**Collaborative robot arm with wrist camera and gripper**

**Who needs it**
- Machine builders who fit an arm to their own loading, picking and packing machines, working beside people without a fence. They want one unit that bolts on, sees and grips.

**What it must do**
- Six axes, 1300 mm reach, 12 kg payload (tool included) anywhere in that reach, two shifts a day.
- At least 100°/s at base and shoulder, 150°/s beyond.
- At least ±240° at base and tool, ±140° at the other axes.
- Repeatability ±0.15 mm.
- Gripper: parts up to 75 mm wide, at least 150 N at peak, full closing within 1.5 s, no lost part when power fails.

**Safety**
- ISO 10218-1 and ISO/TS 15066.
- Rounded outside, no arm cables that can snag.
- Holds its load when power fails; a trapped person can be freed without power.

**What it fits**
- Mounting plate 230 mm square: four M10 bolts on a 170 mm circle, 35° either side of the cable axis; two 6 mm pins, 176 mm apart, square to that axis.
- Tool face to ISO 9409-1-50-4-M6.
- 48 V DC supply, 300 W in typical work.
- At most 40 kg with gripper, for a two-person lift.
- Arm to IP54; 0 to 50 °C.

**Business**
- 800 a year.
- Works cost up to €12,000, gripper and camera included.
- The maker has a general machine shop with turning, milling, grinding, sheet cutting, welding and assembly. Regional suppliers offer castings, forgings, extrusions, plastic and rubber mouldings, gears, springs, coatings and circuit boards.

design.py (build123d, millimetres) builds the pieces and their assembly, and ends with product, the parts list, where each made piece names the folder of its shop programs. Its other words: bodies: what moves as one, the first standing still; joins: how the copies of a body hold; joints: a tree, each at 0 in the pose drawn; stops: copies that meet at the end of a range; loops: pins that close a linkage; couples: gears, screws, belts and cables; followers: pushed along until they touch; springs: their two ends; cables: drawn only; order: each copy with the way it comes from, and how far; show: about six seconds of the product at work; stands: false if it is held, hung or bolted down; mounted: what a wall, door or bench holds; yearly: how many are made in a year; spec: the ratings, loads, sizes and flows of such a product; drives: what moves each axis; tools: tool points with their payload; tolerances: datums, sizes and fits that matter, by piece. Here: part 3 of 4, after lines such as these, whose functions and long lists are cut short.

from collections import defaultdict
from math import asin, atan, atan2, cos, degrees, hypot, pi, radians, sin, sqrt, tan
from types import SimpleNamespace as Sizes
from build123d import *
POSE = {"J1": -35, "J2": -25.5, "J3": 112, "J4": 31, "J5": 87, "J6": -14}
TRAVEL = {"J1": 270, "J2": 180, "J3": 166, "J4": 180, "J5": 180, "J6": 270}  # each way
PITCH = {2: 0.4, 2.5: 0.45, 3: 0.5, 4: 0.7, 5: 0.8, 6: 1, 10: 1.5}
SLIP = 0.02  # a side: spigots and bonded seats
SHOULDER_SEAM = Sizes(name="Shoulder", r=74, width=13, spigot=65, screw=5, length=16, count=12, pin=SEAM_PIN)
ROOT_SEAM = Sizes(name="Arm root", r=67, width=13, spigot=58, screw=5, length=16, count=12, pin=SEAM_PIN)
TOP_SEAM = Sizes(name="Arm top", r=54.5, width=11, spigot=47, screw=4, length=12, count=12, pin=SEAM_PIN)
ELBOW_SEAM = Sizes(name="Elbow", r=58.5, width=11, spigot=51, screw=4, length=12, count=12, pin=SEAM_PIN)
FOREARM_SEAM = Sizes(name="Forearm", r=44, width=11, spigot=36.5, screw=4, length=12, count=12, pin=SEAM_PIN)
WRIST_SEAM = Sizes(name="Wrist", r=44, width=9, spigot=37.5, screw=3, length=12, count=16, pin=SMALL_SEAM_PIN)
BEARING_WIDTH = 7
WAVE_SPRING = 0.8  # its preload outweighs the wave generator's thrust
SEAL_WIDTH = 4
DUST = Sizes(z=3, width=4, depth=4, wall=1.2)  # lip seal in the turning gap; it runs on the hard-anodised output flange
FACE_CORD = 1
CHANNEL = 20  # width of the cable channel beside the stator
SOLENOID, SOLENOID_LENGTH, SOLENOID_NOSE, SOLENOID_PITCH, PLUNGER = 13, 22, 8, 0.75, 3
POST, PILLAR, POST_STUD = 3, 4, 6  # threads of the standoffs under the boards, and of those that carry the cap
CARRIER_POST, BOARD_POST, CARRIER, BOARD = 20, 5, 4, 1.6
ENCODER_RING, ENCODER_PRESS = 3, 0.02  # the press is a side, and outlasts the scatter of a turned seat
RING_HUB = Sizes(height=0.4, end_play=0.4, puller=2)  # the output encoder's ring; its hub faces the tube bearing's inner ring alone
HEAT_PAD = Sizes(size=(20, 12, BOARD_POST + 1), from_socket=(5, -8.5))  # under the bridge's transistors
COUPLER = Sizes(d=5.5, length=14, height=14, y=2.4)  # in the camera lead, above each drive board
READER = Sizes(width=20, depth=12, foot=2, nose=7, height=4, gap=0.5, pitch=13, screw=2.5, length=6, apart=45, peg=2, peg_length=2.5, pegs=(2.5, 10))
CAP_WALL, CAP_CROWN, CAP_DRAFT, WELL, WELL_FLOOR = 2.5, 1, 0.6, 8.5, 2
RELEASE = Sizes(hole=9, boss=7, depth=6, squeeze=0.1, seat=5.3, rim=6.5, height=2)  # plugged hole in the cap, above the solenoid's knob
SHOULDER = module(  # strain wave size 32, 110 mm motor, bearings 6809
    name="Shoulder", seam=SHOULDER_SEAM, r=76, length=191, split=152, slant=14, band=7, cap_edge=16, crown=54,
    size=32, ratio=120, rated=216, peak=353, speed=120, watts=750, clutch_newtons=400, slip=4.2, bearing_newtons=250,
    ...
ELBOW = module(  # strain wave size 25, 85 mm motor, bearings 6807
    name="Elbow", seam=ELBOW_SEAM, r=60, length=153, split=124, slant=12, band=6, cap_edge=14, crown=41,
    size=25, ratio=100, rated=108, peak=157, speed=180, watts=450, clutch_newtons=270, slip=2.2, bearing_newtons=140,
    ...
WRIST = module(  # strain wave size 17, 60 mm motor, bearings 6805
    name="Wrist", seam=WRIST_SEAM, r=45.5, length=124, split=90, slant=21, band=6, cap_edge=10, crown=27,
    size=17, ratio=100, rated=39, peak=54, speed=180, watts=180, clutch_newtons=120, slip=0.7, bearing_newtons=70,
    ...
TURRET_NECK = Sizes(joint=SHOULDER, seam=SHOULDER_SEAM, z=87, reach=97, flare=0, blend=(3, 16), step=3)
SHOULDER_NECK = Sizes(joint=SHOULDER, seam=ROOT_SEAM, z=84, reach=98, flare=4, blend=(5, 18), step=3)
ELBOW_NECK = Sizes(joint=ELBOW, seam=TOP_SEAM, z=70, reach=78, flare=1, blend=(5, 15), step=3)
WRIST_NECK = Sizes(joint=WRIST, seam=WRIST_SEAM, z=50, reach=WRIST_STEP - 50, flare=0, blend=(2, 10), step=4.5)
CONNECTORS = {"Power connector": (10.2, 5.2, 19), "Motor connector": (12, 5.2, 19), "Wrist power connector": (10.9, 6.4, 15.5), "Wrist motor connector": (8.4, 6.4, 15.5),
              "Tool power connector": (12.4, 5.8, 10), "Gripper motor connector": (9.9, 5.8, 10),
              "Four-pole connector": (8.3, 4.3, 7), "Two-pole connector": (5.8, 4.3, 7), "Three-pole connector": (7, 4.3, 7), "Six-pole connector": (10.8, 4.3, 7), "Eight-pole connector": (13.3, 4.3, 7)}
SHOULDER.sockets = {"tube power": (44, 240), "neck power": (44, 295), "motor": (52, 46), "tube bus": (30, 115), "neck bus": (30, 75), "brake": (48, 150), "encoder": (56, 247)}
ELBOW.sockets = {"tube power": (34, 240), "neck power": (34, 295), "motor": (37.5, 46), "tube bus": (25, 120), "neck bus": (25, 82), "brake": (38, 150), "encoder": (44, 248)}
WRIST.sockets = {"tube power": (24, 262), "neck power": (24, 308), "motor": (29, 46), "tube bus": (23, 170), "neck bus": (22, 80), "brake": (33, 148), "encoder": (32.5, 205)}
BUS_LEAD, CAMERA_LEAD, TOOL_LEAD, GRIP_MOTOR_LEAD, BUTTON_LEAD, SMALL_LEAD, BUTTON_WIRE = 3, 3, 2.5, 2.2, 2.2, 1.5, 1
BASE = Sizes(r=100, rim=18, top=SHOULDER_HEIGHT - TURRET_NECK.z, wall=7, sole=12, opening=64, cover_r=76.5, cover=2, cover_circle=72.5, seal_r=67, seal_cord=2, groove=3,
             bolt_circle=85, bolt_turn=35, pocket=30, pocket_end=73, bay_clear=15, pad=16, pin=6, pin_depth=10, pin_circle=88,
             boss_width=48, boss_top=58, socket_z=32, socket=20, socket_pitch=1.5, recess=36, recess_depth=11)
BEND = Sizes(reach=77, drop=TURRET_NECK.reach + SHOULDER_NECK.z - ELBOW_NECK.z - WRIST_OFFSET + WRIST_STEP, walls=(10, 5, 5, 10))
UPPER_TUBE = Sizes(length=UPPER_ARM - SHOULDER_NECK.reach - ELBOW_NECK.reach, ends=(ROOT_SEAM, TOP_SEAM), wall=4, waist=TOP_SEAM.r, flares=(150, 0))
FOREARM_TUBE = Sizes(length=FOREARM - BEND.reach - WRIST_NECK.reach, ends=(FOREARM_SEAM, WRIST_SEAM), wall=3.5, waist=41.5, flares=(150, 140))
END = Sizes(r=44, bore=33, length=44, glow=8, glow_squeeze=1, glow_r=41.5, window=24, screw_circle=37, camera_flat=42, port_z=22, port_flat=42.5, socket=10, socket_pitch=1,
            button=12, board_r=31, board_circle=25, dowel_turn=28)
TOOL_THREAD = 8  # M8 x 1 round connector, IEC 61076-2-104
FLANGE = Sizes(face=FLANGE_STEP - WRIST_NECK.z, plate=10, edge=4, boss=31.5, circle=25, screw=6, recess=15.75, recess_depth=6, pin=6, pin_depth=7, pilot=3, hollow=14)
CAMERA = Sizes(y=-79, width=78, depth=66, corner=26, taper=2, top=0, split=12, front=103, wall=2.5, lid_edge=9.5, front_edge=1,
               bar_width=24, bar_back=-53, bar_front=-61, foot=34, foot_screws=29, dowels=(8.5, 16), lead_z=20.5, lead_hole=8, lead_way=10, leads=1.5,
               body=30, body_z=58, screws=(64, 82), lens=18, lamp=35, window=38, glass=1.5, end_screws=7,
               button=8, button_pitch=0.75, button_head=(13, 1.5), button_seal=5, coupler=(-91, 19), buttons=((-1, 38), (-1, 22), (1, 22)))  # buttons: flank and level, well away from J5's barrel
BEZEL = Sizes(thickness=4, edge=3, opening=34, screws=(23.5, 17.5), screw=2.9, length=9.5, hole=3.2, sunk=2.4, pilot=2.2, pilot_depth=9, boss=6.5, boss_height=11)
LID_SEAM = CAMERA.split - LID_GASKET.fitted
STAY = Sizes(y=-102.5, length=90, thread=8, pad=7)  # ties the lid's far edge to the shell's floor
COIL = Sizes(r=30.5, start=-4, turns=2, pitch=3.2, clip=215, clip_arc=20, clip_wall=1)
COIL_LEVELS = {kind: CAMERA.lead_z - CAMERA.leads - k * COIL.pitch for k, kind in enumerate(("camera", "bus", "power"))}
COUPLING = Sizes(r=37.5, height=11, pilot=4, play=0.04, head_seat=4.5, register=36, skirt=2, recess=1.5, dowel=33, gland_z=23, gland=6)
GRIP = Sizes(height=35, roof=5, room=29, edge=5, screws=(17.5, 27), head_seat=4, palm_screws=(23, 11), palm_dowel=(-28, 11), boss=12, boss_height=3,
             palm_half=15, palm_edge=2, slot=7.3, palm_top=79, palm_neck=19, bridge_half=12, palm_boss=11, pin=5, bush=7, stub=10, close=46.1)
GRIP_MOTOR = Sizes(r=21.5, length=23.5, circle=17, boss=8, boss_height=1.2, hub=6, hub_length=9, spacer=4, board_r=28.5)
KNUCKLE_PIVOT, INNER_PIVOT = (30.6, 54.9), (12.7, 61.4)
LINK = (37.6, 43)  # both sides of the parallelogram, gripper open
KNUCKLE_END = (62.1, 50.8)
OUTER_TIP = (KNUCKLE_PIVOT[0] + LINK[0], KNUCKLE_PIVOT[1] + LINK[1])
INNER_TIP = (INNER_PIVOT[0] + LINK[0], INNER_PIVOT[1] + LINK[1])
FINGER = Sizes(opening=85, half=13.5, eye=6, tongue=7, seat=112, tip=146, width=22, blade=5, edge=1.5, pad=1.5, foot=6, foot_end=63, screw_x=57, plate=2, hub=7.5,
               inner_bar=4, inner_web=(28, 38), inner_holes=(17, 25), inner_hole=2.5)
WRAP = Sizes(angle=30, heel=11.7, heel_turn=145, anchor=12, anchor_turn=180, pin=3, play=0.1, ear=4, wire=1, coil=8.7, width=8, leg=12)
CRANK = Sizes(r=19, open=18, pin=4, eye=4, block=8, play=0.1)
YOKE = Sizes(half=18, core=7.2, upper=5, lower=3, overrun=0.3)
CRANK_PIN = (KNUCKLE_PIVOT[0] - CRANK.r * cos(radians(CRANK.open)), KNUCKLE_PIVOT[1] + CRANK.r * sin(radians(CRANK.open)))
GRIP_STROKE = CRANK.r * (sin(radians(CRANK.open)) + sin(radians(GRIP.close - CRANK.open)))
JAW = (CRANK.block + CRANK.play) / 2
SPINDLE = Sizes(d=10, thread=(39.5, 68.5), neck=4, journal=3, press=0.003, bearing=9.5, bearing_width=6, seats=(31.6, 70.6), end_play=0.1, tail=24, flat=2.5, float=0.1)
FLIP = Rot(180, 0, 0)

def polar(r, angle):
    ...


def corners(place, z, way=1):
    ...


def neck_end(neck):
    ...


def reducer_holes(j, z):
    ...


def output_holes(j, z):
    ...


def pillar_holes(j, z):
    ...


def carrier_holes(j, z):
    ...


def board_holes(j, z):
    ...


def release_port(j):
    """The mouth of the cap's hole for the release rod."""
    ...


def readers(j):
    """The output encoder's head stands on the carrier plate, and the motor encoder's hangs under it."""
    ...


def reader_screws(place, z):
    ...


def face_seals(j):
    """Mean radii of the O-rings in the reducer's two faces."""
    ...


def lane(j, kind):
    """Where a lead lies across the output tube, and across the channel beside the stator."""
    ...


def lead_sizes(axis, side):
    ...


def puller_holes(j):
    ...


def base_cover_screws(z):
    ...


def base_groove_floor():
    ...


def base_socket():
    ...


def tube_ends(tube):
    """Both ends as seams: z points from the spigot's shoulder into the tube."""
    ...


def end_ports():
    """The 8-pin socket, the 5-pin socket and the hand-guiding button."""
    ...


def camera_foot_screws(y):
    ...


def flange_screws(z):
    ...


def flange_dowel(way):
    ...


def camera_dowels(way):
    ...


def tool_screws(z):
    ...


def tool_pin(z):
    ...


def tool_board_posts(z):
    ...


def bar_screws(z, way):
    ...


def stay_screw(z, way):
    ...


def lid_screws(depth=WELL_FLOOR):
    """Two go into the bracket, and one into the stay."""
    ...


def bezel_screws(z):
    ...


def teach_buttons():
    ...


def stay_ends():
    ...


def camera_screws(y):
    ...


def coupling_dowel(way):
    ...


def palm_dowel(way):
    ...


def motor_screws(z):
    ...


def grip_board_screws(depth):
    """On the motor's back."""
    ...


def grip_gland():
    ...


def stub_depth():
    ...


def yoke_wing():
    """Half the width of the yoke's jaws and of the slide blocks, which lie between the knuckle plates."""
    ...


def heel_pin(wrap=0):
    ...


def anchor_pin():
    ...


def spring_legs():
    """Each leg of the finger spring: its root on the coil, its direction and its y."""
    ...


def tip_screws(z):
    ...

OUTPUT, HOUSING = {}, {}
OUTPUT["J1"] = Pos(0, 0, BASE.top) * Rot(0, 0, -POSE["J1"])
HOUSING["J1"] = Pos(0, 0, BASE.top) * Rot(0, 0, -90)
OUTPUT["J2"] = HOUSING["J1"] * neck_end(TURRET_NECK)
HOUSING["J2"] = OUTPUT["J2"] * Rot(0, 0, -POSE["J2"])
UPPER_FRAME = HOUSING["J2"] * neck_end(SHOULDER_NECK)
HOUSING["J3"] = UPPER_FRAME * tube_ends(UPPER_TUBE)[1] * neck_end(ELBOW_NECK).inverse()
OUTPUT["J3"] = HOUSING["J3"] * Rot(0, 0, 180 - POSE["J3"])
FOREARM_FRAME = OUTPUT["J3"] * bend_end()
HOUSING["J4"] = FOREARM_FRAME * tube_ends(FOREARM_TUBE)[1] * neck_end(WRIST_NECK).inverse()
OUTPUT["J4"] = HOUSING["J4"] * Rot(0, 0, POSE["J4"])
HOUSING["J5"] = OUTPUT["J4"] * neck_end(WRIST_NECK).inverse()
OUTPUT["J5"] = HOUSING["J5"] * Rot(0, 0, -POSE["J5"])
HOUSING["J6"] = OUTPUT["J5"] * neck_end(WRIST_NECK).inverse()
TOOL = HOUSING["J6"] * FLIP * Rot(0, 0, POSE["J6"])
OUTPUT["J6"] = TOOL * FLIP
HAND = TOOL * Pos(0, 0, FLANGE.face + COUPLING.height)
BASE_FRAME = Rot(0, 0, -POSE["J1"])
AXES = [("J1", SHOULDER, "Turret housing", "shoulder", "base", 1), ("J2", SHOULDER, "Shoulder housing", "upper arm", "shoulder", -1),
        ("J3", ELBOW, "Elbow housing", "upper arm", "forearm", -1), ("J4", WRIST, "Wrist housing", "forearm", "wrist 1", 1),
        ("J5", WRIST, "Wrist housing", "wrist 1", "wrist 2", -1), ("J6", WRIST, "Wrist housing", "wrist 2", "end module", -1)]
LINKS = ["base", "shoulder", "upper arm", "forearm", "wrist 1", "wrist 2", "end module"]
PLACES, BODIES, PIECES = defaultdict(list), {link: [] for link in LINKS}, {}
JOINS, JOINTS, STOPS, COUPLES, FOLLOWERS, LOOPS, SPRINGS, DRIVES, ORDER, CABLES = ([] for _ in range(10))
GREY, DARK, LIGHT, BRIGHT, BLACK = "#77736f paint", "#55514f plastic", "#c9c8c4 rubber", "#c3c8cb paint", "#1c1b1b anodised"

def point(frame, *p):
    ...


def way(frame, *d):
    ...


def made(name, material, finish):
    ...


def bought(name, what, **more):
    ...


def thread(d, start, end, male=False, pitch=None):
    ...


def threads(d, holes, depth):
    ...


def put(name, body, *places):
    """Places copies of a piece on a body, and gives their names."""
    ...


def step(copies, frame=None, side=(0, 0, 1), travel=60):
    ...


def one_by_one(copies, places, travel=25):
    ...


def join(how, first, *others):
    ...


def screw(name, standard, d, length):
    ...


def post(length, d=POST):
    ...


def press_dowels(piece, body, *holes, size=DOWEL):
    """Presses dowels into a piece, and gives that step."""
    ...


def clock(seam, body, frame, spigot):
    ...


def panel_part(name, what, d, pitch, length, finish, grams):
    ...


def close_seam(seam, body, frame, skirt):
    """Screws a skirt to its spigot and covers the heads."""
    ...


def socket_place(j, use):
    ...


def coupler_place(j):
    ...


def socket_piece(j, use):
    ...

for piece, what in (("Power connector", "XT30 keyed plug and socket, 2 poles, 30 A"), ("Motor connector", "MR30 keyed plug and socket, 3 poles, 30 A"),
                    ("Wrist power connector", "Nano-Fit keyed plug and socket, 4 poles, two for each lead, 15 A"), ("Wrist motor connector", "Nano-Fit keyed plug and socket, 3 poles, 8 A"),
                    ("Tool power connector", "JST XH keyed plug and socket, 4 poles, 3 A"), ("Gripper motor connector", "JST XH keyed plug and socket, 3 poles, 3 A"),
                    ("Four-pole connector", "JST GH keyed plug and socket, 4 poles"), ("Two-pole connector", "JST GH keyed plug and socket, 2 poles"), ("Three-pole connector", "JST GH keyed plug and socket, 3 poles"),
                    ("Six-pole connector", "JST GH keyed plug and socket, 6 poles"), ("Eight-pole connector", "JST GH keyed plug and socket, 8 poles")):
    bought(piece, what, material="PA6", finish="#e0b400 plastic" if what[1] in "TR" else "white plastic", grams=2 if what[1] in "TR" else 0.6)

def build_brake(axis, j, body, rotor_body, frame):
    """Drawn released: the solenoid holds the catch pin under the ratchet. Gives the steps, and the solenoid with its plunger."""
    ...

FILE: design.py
def build_joint(axis, j, housing_name, body, output_body, sense):
    """One joint module, built aside. Gives its housing."""
    n, frame, out, rotor_body = j.name, HOUSING[axis], OUTPUT[axis], f"{axis} rotor"
    at, out_at = lambda z: frame * Pos(0, 0, z), lambda z: out * Pos(0, 0, z)
    rear, front = lambda c, travel=j.length: step(c, frame, travel=travel), lambda c, travel=j.length: step(c, frame, (0, 0, -1), travel)
    steel = {"material": "bearing steel 100Cr6", "finish": "steel"}

    housing = put(made(housing_name, "aluminium A356", GREY), body, frame)
    motor = f"frameless brushless servo motor {2 * j.stator:g} mm, 48 V {j.watts} W"
    stator = put(bought(f"{n} stator", motor, material="electrical steel M270-35A", finish="copper", grams=j.grams.stator), body, frame)
    rotor = put(bought(f"{n} rotor", motor, material="mild steel S235", finish="nickel", grams=j.grams.rotor), rotor_body, frame)
    unit = f"strain wave reducer size {j.size}, ratio {j.ratio}, hat type, with hollow input shaft and crossed roller bearing"
    cup = put(bought(f"{n} flexspline", unit, grams=j.grams.cup, **steel), body, frame)
    outer = put(bought(f"{n} crossed roller outer ring", unit, grams=j.grams.outer, **steel), body, frame)
    inner = put(bought(f"{n} crossed roller inner ring", unit, grams=j.grams.inner, threads=threads(j.screw, output_holes(j, j.race), j.race_width / 2), **steel), output_body, out)
    spline = put(bought(f"{n} circular spline", unit, grams=j.grams.spline, material="ductile iron", finish="steel"), output_body, out)
    keyed = frame * Rot(0, 0, j.brake_turn)
    cam = put(bought(f"{n} wave generator", unit, grams=j.grams.cam, **steel), rotor_body, keyed)
    shaft = put(made(f"{n} rotor shaft", "steel C45", "steel"), rotor_body, keyed)
    bearing = f"sealed ball bearing {j.bearing}, {2 * j.journal:g} x {2 * j.bearing_r:g} x {BEARING_WIDTH}"
    rings_in = put(bought(f"{n} bearing inner ring", bearing, **steel), rotor_body, at(j.front_bearing), at(j.rear_bearing))
    front_ring = put(bought(f"{n} bearing outer ring", bearing, **steel), output_body, out_at(j.front_bearing))
    rear_ring = put(f"{n} bearing outer ring", body, at(j.rear_bearing))
    plate = put(made(f"{n} bearing plate", "aluminium 6061-T6", "aluminium"), body, frame)
    seal = put(bought(f"{n} shaft seal", f"radial shaft seal {2 * j.journal:g} x {2 * j.seal:g} x {SEAL_WIDTH}", material="rubber NBR", finish="black rubber"), body, at(j.floor - SEAL_WIDTH))
    nose_seal = put(bought(f"{n} front shaft seal", f"radial shaft seal {2 * j.nose:g} x {2 * j.nose_seal:g} x {SEAL_WIDTH}", material="rubber NBR", finish="black rubber"), output_body, out_at(j.front_seal))
    o_ring = lambda name, r, cord: bought(f"{n} {name}", f"ORING {2 * r - cord:g}x{cord}")
    front_seal = put(o_ring("front O-ring", face_seals(j)[0], FACE_CORD), output_body, out_at(j.collar + 0.4))
    rear_seal = put(o_ring("rear O-ring", face_seals(j)[1], FACE_CORD), body, at(j.plate - 0.4))
    dust = put(bought(f"{n} dust ring", f"low-friction rotary lip seal without spring, {2 * (j.reducer - DUST.depth):g} x {2 * j.reducer:g} x {DUST.width}, greased", material="rubber NBR", finish="black rubber"), body, frame)
    flange = put(made(f"{n} output flange", "aluminium 6061-T6", "aluminium"), output_body, out)
    tube = put(made(f"{n} output tube", "aluminium 6061-T6", "aluminium"), output_body, out)
    wave = put(bought(f"{n} wave spring", f"wave spring washer for a {2 * j.bearing_r:g} mm bearing, free height 2, {j.bearing_newtons} N at {WAVE_SPRING}", material="spring steel", finish="blackened steel"),
               output_body, out_at(j.front_bearing - WAVE_SPRING))
    long_screws = put(screw(f"{n} reducer screw, thread lock", "ISO4762", j.screw, j.outer_length), body, *(frame * h for h in reducer_holes(j, j.race)))
    output_screws = put(screw(f"{n} output screw, thread lock", "ISO4762", j.screw, j.inner_length), output_body, *(out * h for h in output_holes(j, j.inner_seat)))

    brake_steps, dowels, solenoid = build_brake(axis, j, body, rotor_body, keyed)
    encoder = {"material": "stainless steel 430", "finish": "black plastic"}  # both rings are pressed on, and come off with a puller
    rotor_ring = put(bought(f"{n} motor encoder ring", f"magnetic encoder ring {2 * j.clutch_seat:g} x {2 * j.track:g} on a steel hub, bore H6, 17 bit", **encoder), rotor_body, at(j.shaft_end - ENCODER_RING))
    output_ring = put(bought(f"{n} output encoder ring", f"magnetic absolute encoder ring {2 * j.ring_seat:g} x {2 * j.track:g} on a steel hub, bore H6, 19 bit",
                             threads=threads(RING_HUB.puller, puller_holes(j), ENCODER_RING), **encoder), output_body, out_at(j.output_ring))
    carrier = put(made(f"{n} carrier plate", "aluminium 5052-H32", "aluminium"), body, at(j.carrier))
    PIECES[f"{n} carrier plate"]["threads"] = [thread(SOLENOID_NOSE, [*polar(j.solenoid, j.brake_turn), CARRIER], [*polar(j.solenoid, j.brake_turn), 0], pitch=SOLENOID_PITCH)]
    steady = f"sealed flanged ball bearing {j.steady_bearing}, {2 * j.steady:g} x {2 * j.steady_r:g} x {CARRIER}"
    steady_in = put(bought(f"{n} tube bearing inner ring", steady, **steel), output_body, out_at(j.carrier))
    steady_out = put(bought(f"{n} tube bearing outer ring", steady, **steel), body, at(j.carrier))
    head = bought("Encoder read head", "magnetic absolute encoder read head with two locating pegs and a non-volatile turn counter, 3.3 V, BiSS", material="FR4", finish="green plastic", grams=1.5)
    heads = [put(head, body, at(j.carrier) * place) for place in readers(j)]
    head_bolts = [put(screw("Read head screw, thread lock", "ISO7380", READER.screw, READER.length), body, *(at(j.carrier) * s for s in reader_screws(place, READER.foot))) for place in readers(j)]
    carrier_posts = put(post(CARRIER_POST), body, *(frame * h for h in carrier_holes(j, j.deck)))
    carrier_bolts = put(screw("Carrier screw, thread lock", "ISO4762", POST, 8), body, *(frame * h for h in carrier_holes(j, j.carrier + CARRIER)))
    board_posts = put(post(BOARD_POST), body, *(frame * h for h in board_holes(j, j.carrier + CARRIER)))
    board_bolts = put(screw("Board screw, thread lock", "ISO4762", POST, 5), body, *(frame * h for h in board_holes(j, j.board + BOARD)))
    pillars = put(post(j.pillar, PILLAR), body, *(frame * h for h in pillar_holes(j, j.deck)))
    rubber = {"material": "rubber EPDM", "finish": "black rubber"}
    leads = lambda side: ", ".join(f"{d:g}" for d in lead_sizes(axis, side).values())
    clamp = put(bought(housing_name.replace("housing", "lead clamp"), f"slit rubber edge clip for leads of {leads('neck')} and {j.motor_lead:g} mm, {CHANNEL + 2} wide", **rubber), body, at(j.carrier))
    grommet = put(bought(f"{n} tube grommet", f"slit grommet for leads of {leads('tube')} mm in a {2 * j.lead_hole:g} mm hole", **rubber), body, at(j.board))
    board = put(made(f"{n} drive board", "FR4", "green plastic"), body, at(j.board))
    sockets = [put(socket_piece(j, use), body, frame * socket_place(j, use))[0] for use in j.sockets]
    pad = [] if j is WRIST else put(bought("Heat pad", "self-adhesive thermal gap pad {} x {} x {}, 6 W/mK".format(*HEAT_PAD.size), material="silicone", finish="#8fa3c0 rubber"),
                                    body, at(j.carrier + CARRIER) * Pos(*polar(*j.sockets["motor"])) * Pos(*HEAT_PAD.from_socket))

    join("glue", stator, housing)
    join("glue", carrier, pad, steady_out)
    join("glue", shaft, rotor)
    join("press", shaft, cam, rotor_ring)
    join("press", cam, rings_in)
    join("press", tube, flange, output_ring)
    join("press", housing, dust, dowels)
    join("clamp", carrier, clamp)
    join("press", board, grommet)
    join("press", plate, rear_ring, seal)
    join("press", flange, nose_seal)
    join("solder", board, sockets)  # only the sockets are soldered; each is drawn in one with its plug

    child_is_housing = LINKS.index(body) > LINKS.index(output_body)
    JOINTS.append({"name": axis, "type": "hinge", "on": output_body if child_is_housing else body, "moves": body if child_is_housing else output_body,
                   "at": point(frame, 0, 0, j.race + j.race_width / 2), "axis": way(frame, 0, 0, sense), "range": [-TRAVEL[axis] - POSE[axis], TRAVEL[axis] - POSE[axis]]})
    JOINTS.append({"name": f"{axis} motor", "type": "hinge", "on": body, "moves": rotor_body, "at": point(frame, 0, 0, j.rear_bearing + BEARING_WIDTH / 2), "axis": way(frame, 0, 0, sense)})
    turns = j.ratio + 1  # the flexspline stands and the circular spline turns
    COUPLES.append({"follows": f"{axis} motor", "drive": axis, "ratio": -turns if child_is_housing else turns, "between": [*cam, *spline], "unit": True})
    # Rated and peak are the reducer's limits of mean and repeated torque; the motor gives them at 76% efficiency.
    # At full reach the rated torques carry 6 kg without a pause. With 12 kg there, J2 and J3 work between rated and peak:
    # the controller takes the arm through that pose at 1.5 rad/s2 at most, and lets it stand there only on its brakes.
    DRIVES.append({"joint": axis, "by": [*stator, *rotor], "rated": j.rated, "peak": j.peak, "speed": j.speed, "brake": True})

    ORDER.extend([
        {"group": f"{axis} shaft", "steps": [step(shaft), rear(rotor)]},
        {"group": f"{axis} cartridge", "steps": [step(cup + outer + inner + spline + cam), rear([rings_in[1], *rear_ring]), rear(rear_seal), rear(plate), rear(seal), rear([f"@{axis} shaft"]),
                                                 front([rings_in[0], *front_ring]), front(front_seal)]},
        {"group": f"{axis} flange", "steps": [step(flange), front(tube), rear(nose_seal), rear(wave), clock(j.seam, output_body, out, flange)]},
        {"group": f"{axis} carrier", "steps": [step(carrier), rear(steady_in + steady_out, 20), rear(solenoid, 30), rear(heads[0] + pad, 20), rear(head_bolts[0], 20), front(heads[1], 20), front(head_bolts[1], 20), step(clamp, frame, (1, 0, 0), 20)]},
        {"group": f"{axis} board", "steps": [step(board), rear(sockets, 20), rear(grommet, 20)]},
        {"group": axis, "steps": [step(housing), *(front(c) for c in (stator, [f"@{axis} cartridge"], long_screws, dust, [f"@{axis} flange"], output_screws)), *brake_steps,
                                  *(rear(c) for c in (rotor_ring, pillars, carrier_posts, [f"@{axis} carrier"], carrier_bolts, board_posts, output_ring, [f"@{axis} board"], board_bolts))]}])
    return housing


def close_cap(axis, j, body):
    frame = HOUSING[axis]
    coupler = put(bought("Camera coupler", "keyed in-line plug and socket, 5 poles, screened, latching", material="PA6", finish="black plastic", grams=1), body, frame * coupler_place(j))
    band = put(made(f"{j.name} cap band", "silicone", LIGHT), body, frame)
    cap = put(made(f"{j.name} cap", "PC-ABS V0", DARK), body, frame)
    screws = put(panel_part("Cover screw", f"sealing socket cap screw M{PILLAR}x8, with an O-ring under the head and a nylon patch", PILLAR, PITCH[PILLAR], 8, "blackened steel", 1.5),
                 body, *(frame * h for h in pillar_holes(j, j.well + WELL_FLOOR)))
    plug = put(bought("Release plug", f"sealing plug with a lifted rim, for a {RELEASE.hole} mm hole {RELEASE.depth} deep", material="rubber EPDM", finish="black rubber"), body, frame * release_port(j))
    join("press", cap, plug)
    ORDER.extend(step(c, frame, travel=90) for c in (coupler, band, cap, screws, plug))


def put_tube(name, tube, body, frame):
    casting = put(made(name, "aluminium A356", GREY), body, frame)
    ORDER.extend([{"group": name, "steps": [step(casting), *(clock(seam, body, frame * end, casting) for seam, end in zip(tube.ends, tube_ends(tube)))]}, step([f"@{name}"], frame)])


def build_arm():
    housings = {axis: build_joint(axis, *rest) for axis, *rest in AXES}
    base = put(made("Base", "aluminium A356", BRIGHT), "base", BASE_FRAME)
    PIECES["Base"]["threads"] = [thread(BASE.socket, point(base_socket(), 0, 0, 0), point(base_socket(), 0, 0, -12), pitch=BASE.socket_pitch)]
    socket = put(panel_part("Base socket", "sealed hybrid panel socket M20, 48 V 30 A with earth, brake, bus and camera contacts, and a cable clamp", BASE.socket, BASE.socket_pitch, 10, "nickel", 60), "base", BASE_FRAME * base_socket())
    ORDER.extend([step(base), step(socket, BASE_FRAME * base_socket()), step(["@J1"], OUTPUT["J1"])])
    close_seam(SHOULDER_SEAM, "base", OUTPUT["J1"], base)
    cover = put(made("Base cover", "aluminium 5052-H32", "aluminium"), "base", BASE_FRAME * Pos(0, 0, 0.5))
    cover_seal = put(bought("Base O-ring", f"ORING {2 * BASE.seal_r - BASE.seal_cord:g}x{BASE.seal_cord}"), "base", BASE_FRAME * Pos(0, 0, base_groove_floor() - 0.4 * BASE.seal_cord))
    cover_screws = put(screw("Sunk screw, nylon patch", "ISO10642", 3, 8), "base", *(BASE_FRAME * h for h in base_cover_screws(0.5)))
    ORDER.extend([step(cover_seal, BASE_FRAME, (0, 0, -1)), step(cover, BASE_FRAME, (0, 0, -1)), step(cover_screws, BASE_FRAME, (0, 0, -1)), step(["@J2"], OUTPUT["J2"])])
    close_seam(SHOULDER_SEAM, "shoulder", OUTPUT["J2"], housings["J1"])
    put_tube("Upper arm tube", UPPER_TUBE, "upper arm", UPPER_FRAME)
    close_seam(ROOT_SEAM, "upper arm", UPPER_FRAME, housings["J2"])
    ORDER.append(step(["@J3"], UPPER_FRAME))
    close_seam(TOP_SEAM, "upper arm", HOUSING["J3"] * neck_end(ELBOW_NECK), housings["J3"])
    bend = put(made("Elbow bend", "aluminium A356", BRIGHT), "forearm", OUTPUT["J3"])
    ORDER.append(step(bend, OUTPUT["J3"], (0, 0, -1)))
    close_seam(ELBOW_SEAM, "forearm", OUTPUT["J3"], bend)
    put_tube("Forearm tube", FOREARM_TUBE, "forearm", FOREARM_FRAME)
    close_seam(FOREARM_SEAM, "forearm", FOREARM_FRAME, bend)
    ORDER.append(step(["@J4"], FOREARM_FRAME))
    close_seam(WRIST_SEAM, "forearm", HOUSING["J4"] * neck_end(WRIST_NECK), housings["J4"])
    for driver, carried, body in (("J4", "J5", "wrist 1"), ("J5", "J6", "wrist 2")):
        ORDER.append(step([f"@{carried}"], OUTPUT[driver], (0, 0, -1)))
        close_seam(WRIST_SEAM, body, OUTPUT[driver], housings[carried])


def tool_sockets():
    """Places of the tool board's connectors, on its side toward the wrist."""
    return {use: Pos(*polar(r, a), 0) * Rot(0, 0, a + 90) for use, (r, a) in {"power": (9, 270), "bus": (5, 90), "8-pin": (16, 0), "5-pin": (16, 180), "buttons": (17, 90), "free": (21, 270)}.items()}


def tool_socket_piece(use):
    """No two are alike, so that each plug fits its own header alone."""
    return {"power": "Tool power connector", "bus": "Three-pole connector", "8-pin": "Eight-pole connector", "5-pin": "Six-pole connector", "buttons": "Four-pole connector", "free": "Two-pole connector"}[use]


def grip_sockets():
    return {use: Pos(*polar(r, a), BOARD) * Rot(0, 0, a - 90) for use, (r, a) in {"tool": (24.6, 270), "motor": (24.6, 0), "encoder": (24.6, 90)}.items()}


def grip_socket_piece(use):
    return {"tool": "Tool power connector", "motor": "Gripper motor connector", "encoder": "Six-pole connector"}[use]


TOOL_BOARD = TOOL * Pos(0, 0, END.length + 1 - BOARD_POST) * FLIP
GRIP_BOARD = HAND * Pos(0, 0, GRIP.height - GRIP.roof - GRIP_MOTOR.length - GRIP_MOTOR.spacer - BOARD)

def build_end_module():
    body, at = "end module", lambda holes: [TOOL * h for h in holes]
    out, back = lambda c, travel=60: step(c, TOOL, travel=travel), lambda c, travel=60: step(c, TOOL, (0, 0, -1), travel)
    shell = put(made("End module body", "aluminium 6061-T6", "aluminium"), body, TOOL)
    clip = put(bought("Coil clip", "hinged flat cable clamp with a rubber liner, for three leads of 3 mm", material="PA6", finish="black plastic"), body, TOOL * Rot(0, 0, COIL.clip))
    join("glue", shell, clip)
    ORDER.extend([{"group": "end body", "steps": [step(shell), press_dowels(shell, body, TOOL * flange_dowel(1)), press_dowels(shell, body, *at(camera_dowels(-1))), out(clip)]}, out(["@end body"])])
    close_seam(WRIST_SEAM, body, OUTPUT["J6"], shell)
    ports = [(panel_part("Tool socket 8", "sealed M8 panel socket, 8 pins, 24 V 1.5 A", END.socket, END.socket_pitch, 9, "black plastic", 4), END.socket),
             (panel_part("Tool socket 5", "sealed M8 panel socket, 5 pins, with cap", END.socket, END.socket_pitch, 9, "black plastic", 4), END.socket),
             (panel_part("Free button", "sealed push button M12, 24 V", END.button, END.socket_pitch, 9, "black plastic", 4), END.button)]
    PIECES["Tool socket 8"]["threads"].append(thread(TOOL_THREAD, [0, 0, 3], [0, 0, -3], pitch=1))
    PIECES["End module body"]["threads"] = [thread(d, point(h, 0, 0, 0), point(h, 0, 0, -9), pitch=END.socket_pitch) for (_, d), h in zip(ports, end_ports())]
    ORDER.extend(step(put(name, body, place), place, travel=25) for (name, _), place in zip(ports, at(end_ports())))

    glow = put(made("Light ring", "silicone", "#8fd3b4 rubber"), body, TOOL * Pos(0, 0, END.length - END.glow))
    flange = put(made("Tool flange", "aluminium 6061-T6", "aluminium"), body, TOOL)
    posts = put(post(BOARD_POST), body, *at(tool_board_posts(END.length + 1)))
    board = put(made("Tool board", "FR4", "green plastic"), body, TOOL_BOARD)
    sockets = [put(tool_socket_piece(use), body, TOOL_BOARD * Pos(0, 0, BOARD) * place)[0] for use, place in tool_sockets().items()]
    board_screws = put(screw("Board screw, thread lock", "ISO4762", POST, 5), body, *at(tool_board_posts(END.length + 1 - BOARD_POST - BOARD)))
    join("solder", board, sockets)
    flange_bolts = put(screw("Tool flange screw, thread lock", "ISO4762", 4, 12), body, *at(flange_screws(END.length + FLANGE.plate - 4.5)))
    closing = [{"group": "tool board", "steps": [step(board), back(sockets)]}, {"group": "tool flange", "steps": [step(flange), back(posts), back(["@tool board"]), back(board_screws)]},
               out(glow), out(["@tool flange"]), out(flange_bolts)]

    bracket = put(made("Camera bracket", "aluminium 6061-T6", "aluminium"), body, TOOL)
    camera = put(bought("Camera", "5 megapixel autofocus colour camera with ring lamp, sealed, Ethernet with power, 48 V 3 W", material="aluminium 6061-T6", finish="black plastic", grams=60,
                        threads=threads(3, camera_screws(CAMERA.bar_front), 5)), body, TOOL)
    grommet = put(bought("Lead grommet", f"slit sealing grommet for an {CAMERA.lead_hole} mm hole", material="silicone", finish="black rubber"), body, TOOL)
    camera_bolts = put(screw("Camera screw, nylon patch", "ISO4762", 3, 8), body, *at(camera_screws(CAMERA.bar_back - 3.5)))
    foot_bolts = put(screw("Bracket screw, thread lock", "ISO4762", 4, 20), body, *at(camera_foot_screws(CAMERA.bar_front + 6)))
    hood = put(made("Camera shell", "PC-ABS V0", BRIGHT), body, TOOL)
    window = put(bought("Camera window", f"glass disc {CAMERA.window} x {CAMERA.glass}", material="glass", finish="clear"), body, TOOL * Pos(0, CAMERA.y, CAMERA.front - CAMERA.glass - 0.1))
    saddle = put(made("Camera saddle", "silicone", LIGHT), body, TOOL)
    stay = put(bought("Lid stay", f"hex standoff M{POST}x{STAY.length}, female at both ends", material="aluminium 6061-T6", finish="aluminium", threads=threads(POST, stay_ends(), STAY.thread)),
               body, TOOL * Pos(0, STAY.y, LID_SEAM))
    hood_screws, stay_bolt = (put("Sunk screw, nylon patch", body, *at(places)) for places in (bar_screws(CAMERA.front - 0.1, 1), [stay_screw(CAMERA.front - 0.1, 1)]))
    bezel = put(made("Camera bezel", "aluminium 5052-H32", BRIGHT), body, TOOL * Pos(0, 0, CAMERA.front))
    bezel_bolts = put(bought("Bezel screw", f"TAPPING {BEZEL.screw}x{BEZEL.length}"), body, *at(bezel_screws(CAMERA.front + BEZEL.thickness - BEZEL.sunk)))
    lid = put(made("Camera lid", "PC-ABS V0", BRIGHT), body, TOOL)
    gasket = put(made("Camera lid gasket", "foam", LIGHT), body, TOOL * Pos(0, CAMERA.y, LID_SEAM))
    buttons = put(panel_part("Teach button", "sealed panel push button M8, IP67, 24 V", CAMERA.button, CAMERA.button_pitch, 8, "#b5b8ba plastic", 2), body, *at(teach_buttons()))
    rings = put(bought("Button O-ring", f"ORING {2 * CAMERA.button_seal - FACE_CORD}x{FACE_CORD}"), body, *(place * Pos(0, 0, 0.4 * FACE_CORD) for place in at(teach_buttons())))
    inside = [place * Pos(0, 0, -CAMERA.wall) * FLIP for place in at(teach_buttons())]
    nuts = put(bought("Button nut, nylon patch", f"ISO4035 M{CAMERA.button}x{CAMERA.button_pitch}"), body, *inside)
    coupler = put(bought("Button coupler", "keyed in-line plug and socket, 4 poles, latching", material="PA6", finish="black plastic", grams=1), body, TOOL * Pos(0, *CAMERA.coupler))
    lid_bolts = put(panel_part("Lid screw", "sealing socket cap screw M3x8, with an O-ring under the head and a nylon patch", 3, PITCH[3], 8, "blackened steel", 0.8), body, *at(lid_screws()))
    join("glue", hood, window)
    join("glue", lid, gasket)
    join("press", bracket, grommet)
    # The bracket brings the camera lead and the button lead; both are plugged in before the tool flange closes the body. The buttons are coupled last, through the open lid.
    ORDER.extend([{"group": "camera", "steps": [step(bracket), step(grommet, TOOL, (0, -1, 0), 30), step(camera, TOOL, (0, -1, 0)), step(camera_bolts, TOOL, (0, 1, 0))]},
                  step(["@camera"], TOOL, (0, -1, 0)), step(foot_bolts, TOOL, (0, -1, 0)), *closing,
                  {"group": "camera shell", "steps": [step(hood), out(window), *one_by_one(rings, at(teach_buttons())), *one_by_one(buttons, at(teach_buttons())), *one_by_one(nuts, inside, 10),
                                                      back(stay, 100), out(stay_bolt), back(saddle, 40)]},
                  out(["@camera shell"], 110), out(hood_screws), out(bezel), out(bezel_bolts), back(coupler, 20), {"group": "camera lid", "steps": [step(lid), out(gasket, 20)]},
                  {"put": ["@camera lid"], "path": [[4 * v for v in way(TOOL, 0, 0, -1)], [80 * v for v in way(TOOL, 0, -1, 0)]]}, back(lid_bolts, 15)])
    return flange


def build_finger(side, frame):
    hand, block_body, knuckle, outer_body, inner, tip = "end module", *(f"{side} {name}" for name in ("slide block", "knuckle", "outer link", "inner link", "finger"))
    pin_at = lambda p, y: frame * Pos(p[0], y, p[1]) * Rot(90, 0, 0)
    pin = lambda name, d, length: bought(name, f"ISO2338 {d}x{length}")
    bush = lambda name, length: bought(name, f"sintered bronze bush {GRIP.pin} x {GRIP.bush} x {length}", material="phosphor bronze", finish="bronze")
    face, rear, edge = lambda c, travel=45: step(c, frame, (0, 1, 0), travel), lambda c: step(c, frame, (0, -1, 0), 20), lambda c, travel=50: step(c, frame, (1, 0, 0), travel)

    plates = put(made("Knuckle plate", "steel C45", "blackened steel"), knuckle, pin_at((0, 0), FINGER.tongue), pin_at((0, 0), FINGER.plate - FINGER.tongue))
    knuckle_bushes = put(bush("Finger bush", 2 * FINGER.tongue), knuckle, pin_at(KNUCKLE_PIVOT, FINGER.tongue), pin_at(KNUCKLE_END, FINGER.tongue))
    crank_pin = put(bought("Crank pin", f"hardened dowel pin {CRANK.pin} m6 x {2 * FINGER.tongue}, ISO 8734", material="bearing steel 100Cr6", finish="steel"), knuckle, pin_at(CRANK_PIN, FINGER.tongue))
    anchor = put(pin("Anchor pin", WRAP.pin, 2 * FINGER.tongue), knuckle, pin_at(anchor_pin(), FINGER.tongue))
    block = put(made("Slide block", "steel C45", "steel"), block_body, pin_at(CRANK_PIN, yoke_wing()))
    spring = put(bought("Finger spring", f"torsion spring, wire {WRAP.wire}, {WRAP.coil + WRAP.wire:g} outside, 6 coils, wound up by 75 degrees to 85 N mm",
                        material="spring steel", finish="steel", grams=1.2), knuckle, frame)
    outer = put(made("Outer finger link", "aluminium 6061-T6", BLACK), outer_body, frame)
    link_pin = pin("Link pin", GRIP.pin, 26)
    hinge_pin, outer_pin, inner_pin = (put(link_pin, body, pin_at(p, 13)) for body, p in ((outer_body, KNUCKLE_END), (outer_body, OUTER_TIP), (inner, INNER_TIP)))
    heel = put(pin("Heel pin", WRAP.pin, 26), outer_body, pin_at(heel_pin(), 13))
    axle = put(pin("Knuckle axle", GRIP.pin, 2 * GRIP.palm_half), hand, pin_at(KNUCKLE_PIVOT, GRIP.palm_half))
    link = put(made("Inner finger link", "aluminium 6061-T6", BLACK), inner, frame * Pos(INNER_PIVOT[0], 0, INNER_PIVOT[1]) * Rot(0, -degrees(atan2(LINK[1], LINK[0])), 0))
    outside, floor = GRIP.palm_half + 0.3 + FINGER.inner_bar, GRIP.palm_half - stub_depth()
    link_bushes = put(bush("Link bush", FINGER.inner_bar), inner, pin_at(INNER_PIVOT, outside), pin_at(INNER_PIVOT, FINGER.inner_bar - outside))
    stubs = put(pin("Link stub", GRIP.pin, GRIP.stub), hand, pin_at(INNER_PIVOT, floor + GRIP.stub), pin_at(INNER_PIVOT, -floor))
    carrier = put(made("Finger carrier", "aluminium 6061-T6", BLACK), tip, frame)
    carrier_bushes = put("Finger bush", tip, pin_at(INNER_TIP, FINGER.tongue), pin_at(OUTER_TIP, FINGER.tongue))
    jaw = put(made("Finger jaw", "aluminium 6061-T6", BLACK), tip, frame)
    pad = put(made("Finger pad", "silicone", "#5d5d5d rubber"), tip, frame * Location(Plane((FINGER.opening / 2, 0, (FINGER.seat + FINGER.tip) / 2), x_dir=(0, 0, 1), z_dir=(1, 0, 0))))
    jaw_screws = put(screw("Jaw screw, thread lock", "ISO4762", 3, 10), tip, *(frame * h for h in tip_screws(FINGER.seat + FINGER.foot - 1)))

    join("press", plates, knuckle_bushes, crank_pin, anchor)
    join("press", outer, hinge_pin, outer_pin, heel)
    join("press", link, link_bushes, inner_pin)
    join("press", carrier, carrier_bushes)
    join("press", ["Palm-1"], axle, stubs)
    join("glue", jaw, pad)
    spot = lambda p: point(frame, p[0], 0, p[1])
    hinge = lambda name, on, moves, p, sense=-1, **more: JOINTS.append({"name": f"{side} {name}", "type": "hinge", "on": on, "moves": moves, "at": spot(p), "axis": way(frame, 0, sense, 0), **more})
    JOINTS.append({"name": f"{side} block", "type": "slide", "on": "yoke", "moves": block_body, "at": spot(CRANK_PIN), "axis": way(frame, 1, 0, 0)})
    hinge("knuckle", hand, knuckle, KNUCKLE_PIVOT)
    hinge("wrap", knuckle, outer_body, KNUCKLE_END, 1, range=[0, WRAP.angle], after={"grip": 10})
    hinge("tip", outer_body, tip, OUTER_TIP)
    hinge("stay", hand, inner, INNER_PIVOT)
    LOOPS.extend({"between": pair, "at": spot(p), "axis": way(frame, 0, 1, 0)} for pair, p in (([block_body, knuckle], CRANK_PIN), ([inner, tip], INNER_TIP)))
    STOPS.extend({"joint": f"{side} wrap", "at": end, "between": [*heel, plates[0]]} for end in (0, WRAP.angle))
    FOLLOWERS.append({"joint": f"{side} wrap", "between": [*heel, plates[0]], "toward": -1})
    on_heel, on_anchor = (point(frame * leg, 0, 0, WRAP.leg) for leg in spring_legs())
    SPRINGS.append({"copy": spring[0], "from": [knuckle, on_anchor], "to": [outer_body, on_heel]})
    groups = [{"group": knuckle, "steps": [step(plates[1:]), face(knuckle_bushes + crank_pin + anchor), face(block), face(spring), face(plates[:1]), edge(outer), face(hinge_pin + heel)]},
              {"group": inner, "steps": [step(link), face(link_bushes[:1]), rear(link_bushes[1:])]},
              {"group": tip, "steps": [step(carrier), face(carrier_bushes), step(jaw, frame), step(jaw_screws, frame), step(pad, frame, (-1, 0, 0), 20)]}]
    return groups, [edge([f"@{knuckle}"]), face(axle), step([f"@{inner}"], frame, (LINK[0], 0, LINK[1]), 50), face(stubs[:1]), rear(stubs[1:]), step([f"@{tip}"], frame), face(outer_pin + inner_pin)]


def build_gripper():
    body, at = "end module", lambda holes: [HAND * h for h in holes]
    out, back = lambda c, travel=60: step(c, HAND, travel=travel), lambda c, travel=60: step(c, HAND, (0, 0, -1), travel)
    coupling = put(made("Gripper coupling", "aluminium 6061-T6", BLACK), body, HAND)
    dowel = put(bought("Coupling pin", f"ISO2338 {FLANGE.pin}x12"), body, HAND * tool_pin(-COUPLING.height - 5)[0])
    bolts = put(screw("Coupling screw, thread lock", "ISO4762", FLANGE.screw, 12), body, *at(tool_screws(COUPLING.head_seat - COUPLING.height)))
    spacers = put(bought("Board spacer", f"nylon spacer 3.2 x 6 x {GRIP_MOTOR.spacer}", material="PA6", finish="white plastic"), body, *at(grip_board_screws(0)))
    board = put(made("Gripper board", "FR4", "green plastic"), body, GRIP_BOARD)
    sockets = [put(grip_socket_piece(use), body, GRIP_BOARD * place)[0] for use, place in grip_sockets().items()]
    board_screws = put(screw("Gripper board screw, thread lock", "ISO7380", 3, 10), body, *at(grip_board_screws(GRIP_MOTOR.spacer + BOARD)))
    housing = put(made("Gripper housing", "aluminium 6061-T6", BLACK), body, HAND)
    PIECES["Gripper housing"]["threads"] = threads(COUPLING.gland, [grip_gland()], 6)
    gland = put(panel_part("Gripper gland", "cable gland M6 for a lead of 2 to 3 mm", COUPLING.gland, 1, 6, "black plastic", 2), body, HAND * grip_gland())
    palm = put(made("Palm", "aluminium 6061-T6", BLACK), body, HAND)
    palm_pad = put(made("Palm pad", "silicone", "#5d5d5d rubber"), body, HAND * Pos(0, 0, GRIP.palm_top))  # self-adhesive
    palm_screws = put(screw("Palm screw, thread lock", "ISO4762", 3, 12), body, *at(corners(GRIP.palm_screws, GRIP.height - GRIP.roof, -1)))
    unit = "flat brushless motor 43 x 23.5 with encoder and an 8:1 planetary stage inside its stator, 24 V 24 W, 540 rpm, 0.42 N m at 1 A, 1.05 N m at peak"
    motor = put(bought("Gripper motor", unit, material="aluminium 6061-T6", finish="steel", grams=80, threads=threads(3, motor_screws(GRIP.height - GRIP.roof) + grip_board_screws(0), 6)), body, HAND)
    hub = put(bought("Gripper motor hub", unit, material="steel C45", finish="steel", grams=6), "lead screw", HAND)
    motor_bolts = put("Sunk screw, nylon patch", body, *at(motor_screws(GRIP.height - 0.2)))
    spindle = put(made("Lead screw", "alloy steel 42CrMo4", "steel"), "lead screw", HAND)
    yoke = put(made("Yoke", "phosphor bronze", "bronze"), "yoke", HAND * Pos(0, 0, CRANK_PIN[1]))
    PIECES["Lead screw"]["threads"] = [thread(SPINDLE.d, *([0, 0, z] for z in SPINDLE.thread), True)]
    PIECES["Yoke"]["threads"] = [thread(SPINDLE.d, [0, 0, JAW + YOKE.upper], [0, 0, -JAW - YOKE.lower])]
    seats = [HAND * Pos(0, 0, z) for z in SPINDLE.seats]
    thrust = {"what": "angular contact ball bearing 726, 6 x 19 x 6", "material": "bearing steel 100Cr6", "finish": "steel"}  # the upper one takes the grip's thrust, the lower one the open stop's
    inner, outer = put(bought("Screw bearing inner ring", **thrust), "lead screw", *seats), put(bought("Screw bearing outer ring", **thrust), body, *seats)
    body_bolts = put(screw("Gripper screw, thread lock", "ISO4762", 4, 40), body, *at(corners(GRIP.screws, GRIP.height - GRIP.head_seat)))
    plug = put(bought("Tool plug", "angled M8 plug, 8 pins", material="PA6", finish="black plastic", grams=3, threads=[thread(TOOL_THREAD, [0, 0, 0], [0, 0, -5], True, 1)]), body, TOOL_PLUG)
    join("press", coupling, dowel)
    join("solder", board, sockets)
    join("press", spindle, inner[1:])
    join("press", housing, outer[:1])
    join("press", palm, outer[1:])
    join("glue", palm, palm_pad)
    JOINTS.append({"name": "grip", "type": "slide", "on": body, "moves": "yoke", "at": point(HAND, 0, 0, CRANK_PIN[1]), "axis": way(HAND, 0, 0, -1), "range": [-YOKE.overrun, GRIP_STROKE]})
    JOINTS.append({"name": "lead screw", "type": "hinge", "on": body, "moves": "lead screw", "at": point(HAND, 0, 0, KNUCKLE_PIVOT[1]), "axis": way(HAND, 0, 0, 1)})
    COUPLES.append({"follows": "lead screw", "drive": "grip", "ratio": 360 / PITCH[SPINDLE.d], "between": [*spindle, *yoke]})
    STOPS.extend([{"joint": "grip", "at": -YOKE.overrun, "between": [*yoke, *palm]}, {"joint": "grip", "at": GRIP_STROKE, "between": ["Finger pad-1", "Finger pad-2"]}])
    DRIVES.append({"joint": "grip", "by": [*motor, *hub], "rated": 580, "peak": 1450, "speed": 13.5})
    (left_groups, left), (right_groups, right) = build_finger("left", HAND), build_finger("right", HAND * Rot(0, 0, 180))
    ORDER.extend([*left_groups, *right_groups,
                  {"group": "spindle", "steps": [step(spindle), out(yoke), out([inner[1], outer[1]])]},
                  {"group": "palm", "steps": [step(palm), back(["@spindle"]), out(palm_pad, 20), *left, *right]},
                  {"group": "gripper board", "steps": [step(board), out(sockets)]},
                  {"group": "gripper", "steps": [step(housing), press_dowels(housing, body, HAND * palm_dowel(1)), out([inner[0], outer[0]]), back(motor + hub), out(motor_bolts), out(["@palm"]), back(palm_screws),
                                                 step(gland, HAND, (0, 1, 0), 20), back(spacers), back(["@gripper board"]), back(board_screws)]},
                  {"group": "coupling", "steps": [step(coupling), back(dowel, 20), press_dowels(coupling, body, HAND * coupling_dowel(1))]},
                  out(["@coupling"]), out(bolts), out(["@gripper"]), out(body_bolts), step(plug, TOOL_PLUG, travel=20)])


TOOL_PLUG = TOOL * Location(Plane((END.port_flat + 3, 0, END.port_z), x_dir=(0, 0.5, 1), z_dir=(1, 0, 0)))
build_arm()
build_end_module()
build_gripper()
for axis, size, _, body, *_ in AXES:
    close_cap(axis, size, body)

# ================================================================ harness
# Rails. 48 V, 6 A typical and 30 A peak, fused in the control box: through the base socket, then from drive board to drive board
#   (2 x 2.5 mm2 to J2, 2 x 2 to J3). A 15 A fuse on the elbow's board guards the wrist's chain: 4 x 0.5 mm2 and two contacts a pole,
#   for 11 A at rated output and 14 A at peak. A 2 A fuse on the tool board guards the end module.
#   24 V, 0.8 A for the brakes: from the control box's stop circuit, in the bus lead. Nothing in the arm feeds it, so a falling joint can't hold its brake open.
#   12 V, 1 A: a converter on each drive board, for its gate drivers. 3.3 V: from 12 V, for controller, encoders and bus.
#   24 V, 1.5 A: a converter on the tool board, for the two tool sockets and the gripper; a 2 A fuse in a holder guards both sockets. 48 V, 0.1 A for the camera: over its own Ethernet lead.
# J1 to J6: each motor hangs on its own board's three-phase bridge by the motor lead, each brake solenoid between the brake rail and that board's
#   brake switch by the brake lead, and each of the two read heads on a serial port of its own by its encoder lead. The control box compares the two.
#   The output's head counts the turns; the brake holds the joint while the power is off.
#   Motor current, rated and peak: 12 and 19 A at J1 and J2, 9 and 13 A at J3, 3.2 and 4.4 A in the wrist, 1 and 2.5 A in the gripper.
# The bus lead chains all boards; its last length, to the tool board, has no brake core, which serves seven nodes in 0.8 ms
# Leads are loose bundles of fine-stranded PTFE cores. From J1 to J5 each twists between a joint's tube grommet and the next grip along the arm, with 10 mm of slack.
#   At J6 over 500 mm lie free between tube grommet and coil clip. The coils take 230 of its 270 degrees each way by bending; what is left twists the leads by 80 degrees a metre.
# Gripper: motor and encoder on the gripper board, which the gripper lead feeds from the 8-pin socket. Buttons and light ring: on the tool board; the teach buttons by the button lead and its coupler.
# Stop: the stop button is on the control box's hand unit. The drives bring the arm to rest; then two channels cut the 48 V and the brake rail, and every brake drops in.
NECKS = {"J1": TURRET_NECK, "J2": SHOULDER_NECK, "J3": ELBOW_NECK, "J4": WRIST_NECK, "J5": WRIST_NECK, "J6": WRIST_NECK}
MODULES = {axis: (j, body, output_body) for axis, j, _, body, output_body, _ in AXES}
BEND_RADIUS = 3.15  # times a lead's diameter


def on(body, frame, *points):
    return [(body, (frame * Pos(*p)).position) for p in points]


def cable(d, finish, corners):
    """A lead along straight runs, with every corner rounded."""
    through = [[corners[0][0], corners[0][1], (corners[1][1] - corners[0][1]).normalized()]]
    for (_, before), (body, here), (_, after) in zip(corners, corners[1:], corners[2:]):
        come, go = (here - before).normalized(), (after - here).normalized()
        turn = radians(come.get_angle(go))
        if turn < 0.35:
            through.append([body, here, (come + go).normalized()])
            continue
        run = BEND_RADIUS * d * tan(turn / 2)
        middle = here + (go - come).normalized() * BEND_RADIUS * d * (1 / cos(turn / 2) - 1)
        through += [[body, here - come * run, come], [body, middle, (come + go).normalized()], [body, here + go * run, go]]
    through.append([corners[-1][0], corners[-1][1], (corners[-1][1] - corners[-2][1]).normalized()])
    kept = [a for k, a in enumerate(through) if k in (0, len(through) - 1) or min((a[1] - through[k - 1][1]).length, (a[1] - through[-1][1]).length) > 1.5]
    CABLES.append({"d": d, "finish": finish, "through": [[body, [round(v, 2) for v in p], [round(v, 4) for v in t]] for body, p, t in kept]})


def plug_top(j, use):
    return (*polar(*j.sockets[use]), j.board + BOARD + CONNECTORS[socket_piece(j, use)][2])


def loop_over(j, use, d, x, y, clear=0):
    """From a plug, up and across to where the lead goes down again."""
    px, py, z = plug_top(j, use)
    apex = max(z, clear) + BEND_RADIUS * d
    return [(px, py, z), (px, py, apex), (x, y, apex)]


def through_tube(axis, kind, front):
    """From the rear of the output tube to its mouth; the lead takes up the joint's twist here."""
    j, body, output_body = MODULES[axis]
    y, frame = lane(j, kind)[0], HOUSING[axis]
    side = (frame.inverse() * OUTPUT[axis] * Pos(0, front, 0)).position
    turn = (degrees(atan2(side.Y, side.X)) - 90 + 180) % 360 - 180
    top, mouth = j.tube_end - 5, 8
    return [on(body if k < 2 else output_body, frame * Rot(0, 0, turn * k / 3), (0, y, top + (mouth - top) * k / 3))[0] for k in range(4)]


def down_neck(axis, kind):
    j, body, _ = MODULES[axis]
    return on(body, HOUSING[axis], (j.way, lane(j, kind)[1], NECKS[axis].z))


def along_link(body, frame, length, y):
    return on(body, frame, (0, y, 30), (y * 2, 0, length / 2), (0, -y, length - 30))


def coil(kind, d):
    """From J6's output tube across the axis, round into a flat spiral, and out to the clip; the power lead sets off the other way."""
    r, z, back = BEND_RADIUS * d, COIL_LEVELS[kind], 180 * (kind == "power")
    start = Vector(COIL.start, -abs(lane(WRIST, kind)[0]))
    centre = start + Vector(r, r)
    turn, inner = degrees(atan2(centre.Y, centre.X)), centre.length + r
    sweep = (COIL.clip - back - turn) % 360 + 360 * COIL.turns
    count, short = int(sweep / 15), COIL.clip_arc / 2 / sweep
    plan = [start, *(centre + Vector(polar(r, -90 + (turn + 90) * k / 8)) for k in range(8)),
            *(Vector(polar(inner + (COIL.r - inner) * min(1, (1 + short) * k / count), turn + sweep * k / count)) for k in range(count + 1))]
    return [point(Rot(0, 0, back), p.X, p.Y, level) for p, level in ((start, -10), *((p, z) for p in plan))]


def into_tool_plug(use, loop):
    """The end of a service loop rises aslant to its plug, where the cores fan out."""
    top, before = Vector(tool_plug_top(use)), Vector(loop[-1])
    aside = Vector(before.X - top.X, before.Y - top.Y).normalized() * (top.Z - before.Z) / 2
    return [*loop, (top.X + aside.X, top.Y + aside.Y, before.Z), tuple(top)]


def past_clip(kind):
    """The camera lead leaves by the wall's hole. Power and bus pass under it, climb the wall, and cross above the coils to the tool board."""
    z, rise, leave, swing = COIL_LEVELS[kind], 3 * COIL.pitch, 305, 11
    wall = [polar(COIL.r, a) for a in range(COIL.clip + 13, leave + 1, 11)]
    if kind == "camera":
        return [*((*p, z) for p in wall[:2]), (0, 1.5 - END.bore, z), (0, CAMERA.y, z), (0, CAMERA.y, CAMERA.body_z)]
    inward = [tuple(Vector(polar(COIL.r - swing, leave)) + Vector(polar(swing, a)))[:2] for a in range(leave + 15, leave + 150, 15)]
    late = 3.2 if kind == "power" else 2.8
    loop = [(*p, z + rise * sin(pi / 2 * min(1, max(0, (k - late) / 8))) ** 2) for k, p in enumerate(wall + inward)]
    return into_tool_plug(kind, loop + [(5, -5, z + rise)] * (kind == "power"))


def harness(kind, finish):
    """Power and bus run from board to board; the camera lead parts at a coupler above each, so that a board or a joint comes out alone."""
    def size(axis, side):
        return lead_sizes(axis, side)[kind]

    def end(axis, side):
        j, body, _ = MODULES[axis]
        x, y = (0, lane(j, kind)[0]) if side == "tube" else (j.way, lane(j, kind)[1])
        if kind != "camera":
            return on(body, HOUSING[axis], *loop_over(j, f"{side} {kind}", size(axis, side), x, y))
        tail = point(coupler_place(j), COUPLER.length / 2 * (-1 if side == "tube" else 1), 0, 0)
        return on(body, HOUSING[axis], tail, (x, y, tail[2]))

    def leg(start, between, finish_at):
        cable(size(*start), finish, end(*start) + between + end(*finish_at)[::-1])

    big, middle, small = (lane(j, kind) for j in (SHOULDER, ELBOW, WRIST))
    from_socket = on("base", BASE_FRAME, (-BASE.r + BASE.recess_depth + 10, big[0], BASE.socket_z), (0, big[0], BASE.socket_z))
    cable(size("J1", "tube"), finish, from_socket + through_tube("J1", kind, 1)[::-1] + end("J1", "tube")[::-1])
    leg(("J1", "neck"), down_neck("J1", kind) + through_tube("J2", kind, -1)[::-1], ("J2", "tube"))
    leg(("J2", "neck"), down_neck("J2", kind) + along_link("upper arm", UPPER_FRAME, UPPER_TUBE.length, -big[1]) + down_neck("J3", kind), ("J3", "neck"))
    leg(("J3", "tube"), through_tube("J3", kind, -1) + on("forearm", OUTPUT["J3"], (0, -middle[0], -BEND.drop))
        + along_link("forearm", FOREARM_FRAME, FOREARM_TUBE.length, -small[1]) + down_neck("J4", kind), ("J4", "neck"))
    for axis, onward in (("J4", "J5"), ("J5", "J6")):
        leg((axis, "tube"), through_tube(axis, kind, -1) + down_neck(onward, kind), (onward, "neck"))
    d = size("J6", "tube")
    cable(d, finish, end("J6", "tube") + through_tube("J6", kind, 1)[:-1] + on("end module", TOOL, *coil(kind, d), *past_clip(kind)))


def tool_plug_top(use):
    return tuple((TOOL.inverse() * TOOL_BOARD * tool_sockets()[use] * Pos(0, 0, BOARD + CONNECTORS[tool_socket_piece(use)][2])).position)


def joint_leads(axis):
    j, body, _ = MODULES[axis]
    frame, y, z = HOUSING[axis], lane(j, "motor")[1], j.stack_end + j.motor_lead / 2 + 0.1
    cable(j.motor_lead, "#d8731f rubber", on(body, frame, *loop_over(j, "motor", j.motor_lead, j.way, y), (j.way, y, z), (j.stator - 2.5, y, z)))
    coil, top = Vector(polar(j.solenoid, j.brake_turn)), j.carrier + CARRIER + SOLENOID_LENGTH
    x, y, _ = coil + (Vector(polar(*j.sockets["brake"])) - coil).normalized() * (SOLENOID / 2 - 1.3)
    cable(SMALL_LEAD, "yellow rubber", on(body, frame, *loop_over(j, "brake", SMALL_LEAD, x, y, top), (x, y, top)))
    for place, side in zip(readers(j), (-1, 1)):
        rim, tail = point(Rot(0, 0, j.notch_turn), j.board_r - 2, side, 0)[:2], point(Pos(0, 0, j.carrier) * place, READER.depth, 0, READER.height / 2)
        cable(SMALL_LEAD, "grey rubber", on(body, frame, *loop_over(j, "encoder", SMALL_LEAD, *rim), (*rim, tail[2]), tail))


def round_motor(r, start, end, z0, z1):
    """Points of a service loop between the gripper's motor and its housing."""
    count = int(abs(end - start) / 15)
    return [(*polar(r, start + (end - start) * k / count), z0 + (z1 - z0) * k / count) for k in range(count + 1)]


def hand_leads():
    """Every lead to the tool board and to the gripper board has a loop, so that its plug is mated with the board held 50 mm out."""
    body, d = "end module", TOOL_LEAD
    for use, port, turn in zip(("8-pin", "5-pin"), end_ports(), (0, 180)):
        x, y, z = tool_plug_top(use)
        level = z - BEND_RADIUS * d
        loop = [point(Rot(0, 0, turn), *p) for p in ((5, 0, END.port_z), (5, 20, level), (26, 20, level))]
        cable(d, "grey rubber", on(body, TOOL, point(port, 0, 0, -9), *loop, (x, y, level), (x, y, z)))
    x, y, z = tool_plug_top("free")
    level = z - BEND_RADIUS * SMALL_LEAD
    cable(SMALL_LEAD, "grey rubber", on(body, TOOL, point(end_ports()[2], 0, 0, -9), (0, 27, END.port_z), (-15, 27, level), (-30, 8, level), (-7, 7, level), (x, y, level), (x, y, z)))

    (y, z), level, half = CAMERA.coupler, CAMERA.lead_z + CAMERA.leads, COUPLER.length / 2
    loop = [(0, -27, level), *((*p, level + 4) for p in ((-16, -27), (-33, -7), (-9, -6)))]
    cable(BUTTON_LEAD, "grey rubber", on(body, TOOL, (half, y, z), (20, y, z), (20, -72, level), (0, -72, level), *into_tool_plug("buttons", loop)))
    tail = lambda button, dy, dz=0: [tuple(Vector(point(button, 0, 0, -depth)) + Vector(0, dy, dz)) for depth in (8, 13)]
    first, second, third = teach_buttons()
    over = lambda dy, height: [(24, y + dy, height), (-12, y + dy, height)]
    cable(BUTTON_WIRE, "black rubber", on(body, TOOL, *tail(first, 2), *tail(second, 2, 0.6)[::-1]))  # the common wire runs from button to button
    cable(BUTTON_WIRE, "black rubber", on(body, TOOL, *tail(second, 2, -0.6), (-16, y + 2, 32), (20, y + 2, 32), *tail(third, 2, 0.6)[::-1]))
    wires = [(tail(first, -2), 0.6, 0.6), (tail(second, -2), 0.6, -0.6), (tail(third, -2) + over(-7, 25), -0.6, -0.6), (tail(third, 2, -0.6) + over(-3, 29), -0.6, 0.6)]
    for start, dy, dz in wires:
        cable(BUTTON_WIRE, "grey rubber", on(body, TOOL, *start, (-19, y + dy, z + dz), (-half, y + dy, z + dz)))

    nose, gland = point(TOOL.inverse() * TOOL_PLUG, 14, 0, 5), point(TOOL.inverse() * HAND * grip_gland(), 0, 0, 6)
    cable(d, "black rubber", on(body, TOOL, nose, point(TOOL.inverse() * TOOL_PLUG, 34, 0, 5), (24, gland[1] + 9, gland[2]), (0, gland[1] + 9, gland[2]), gland))
    inlet, way_round = point(grip_gland(), 0, 0, -6), (GRIP_MOTOR.r + GRIP.room) / 2
    for use, size, start, sweep in (("tool", d, [inlet, (0, inlet[1] - BEND_RADIUS * d, inlet[2])], (115, 243, COUPLING.gland_z)),
                                    ("motor", GRIP_MOTOR_LEAD, [(*polar(GRIP_MOTOR.r + GRIP_MOTOR_LEAD / 2, 170), 18)], (145, 25, 18)),
                                    ("encoder", SMALL_LEAD, [(*polar(GRIP_MOTOR.r + SMALL_LEAD / 2, 250), 15)], (225, 110, 15))):
        x, y, z = point(HAND.inverse() * GRIP_BOARD * grip_sockets()[use], 0, 0, CONNECTORS[grip_socket_piece(use)][2])
        level = z + BEND_RADIUS * size
        cable(size, "grey rubber", on(body, HAND, *start, *round_motor(way_round, *sweep, level), (x, y, level), (x, y, z)))


for kind, colour in (("power", "red rubber"), ("bus", "blue rubber"), ("camera", "black rubber")):
    harness(kind, colour)
for axis in MODULES:
    joint_leads(axis)
hand_leads()


def tube_tolerances(tube):
    """The first end is the datum; the other spigot is in line with it, and its shoulder at its distance."""
    spigots, shoulders = ([point(end, *polar(seam.spigot + out, 90), z * seam.width) for seam, end in zip(tube.ends, tube_ends(tube))] for out, z in ((-SLIP, -0.15), (3, 0)))
    return {"datums": [shoulders[0], spigots[0]],
            "features": [{"at": spigots[0], "size": "h6"}, {"at": spigots[1], "size": "h6", "position": 0.03}, {"at": shoulders[1], "place": 0.03}]}


def skirt_tolerances(*ends, seats=()):
    bores = [point(end, *polar(seam.spigot, 90), -0.8 * seam.width) for seam, end in ends]
    seam, end = ends[0]
    return {"datums": [point(end, *polar(seam.spigot + 3, 90), 0), bores[0]], "features": [{"at": at, "size": "H7"} for at in (*bores, *seats)]}


def turned_tolerances(j):
    """The rims that slide into the housing and the next link, and the seats of the encoder rings."""
    fit = lambda r, z, size: {"features": [{"at": [r, 0, z], "size": size}]}
    return {f"{j.name} bearing plate": fit(j.reducer - SLIP, j.plate + 2, "h7"), f"{j.name} output flange": fit(j.seam.spigot - SLIP, -1, "h7"),
            f"{j.name} rotor shaft": fit(j.clutch_seat + ENCODER_PRESS, j.shaft_end - 1, "js7"), f"{j.name} output tube": fit(j.ring_seat + ENCODER_PRESS, j.tube_end - 1, "js7")}
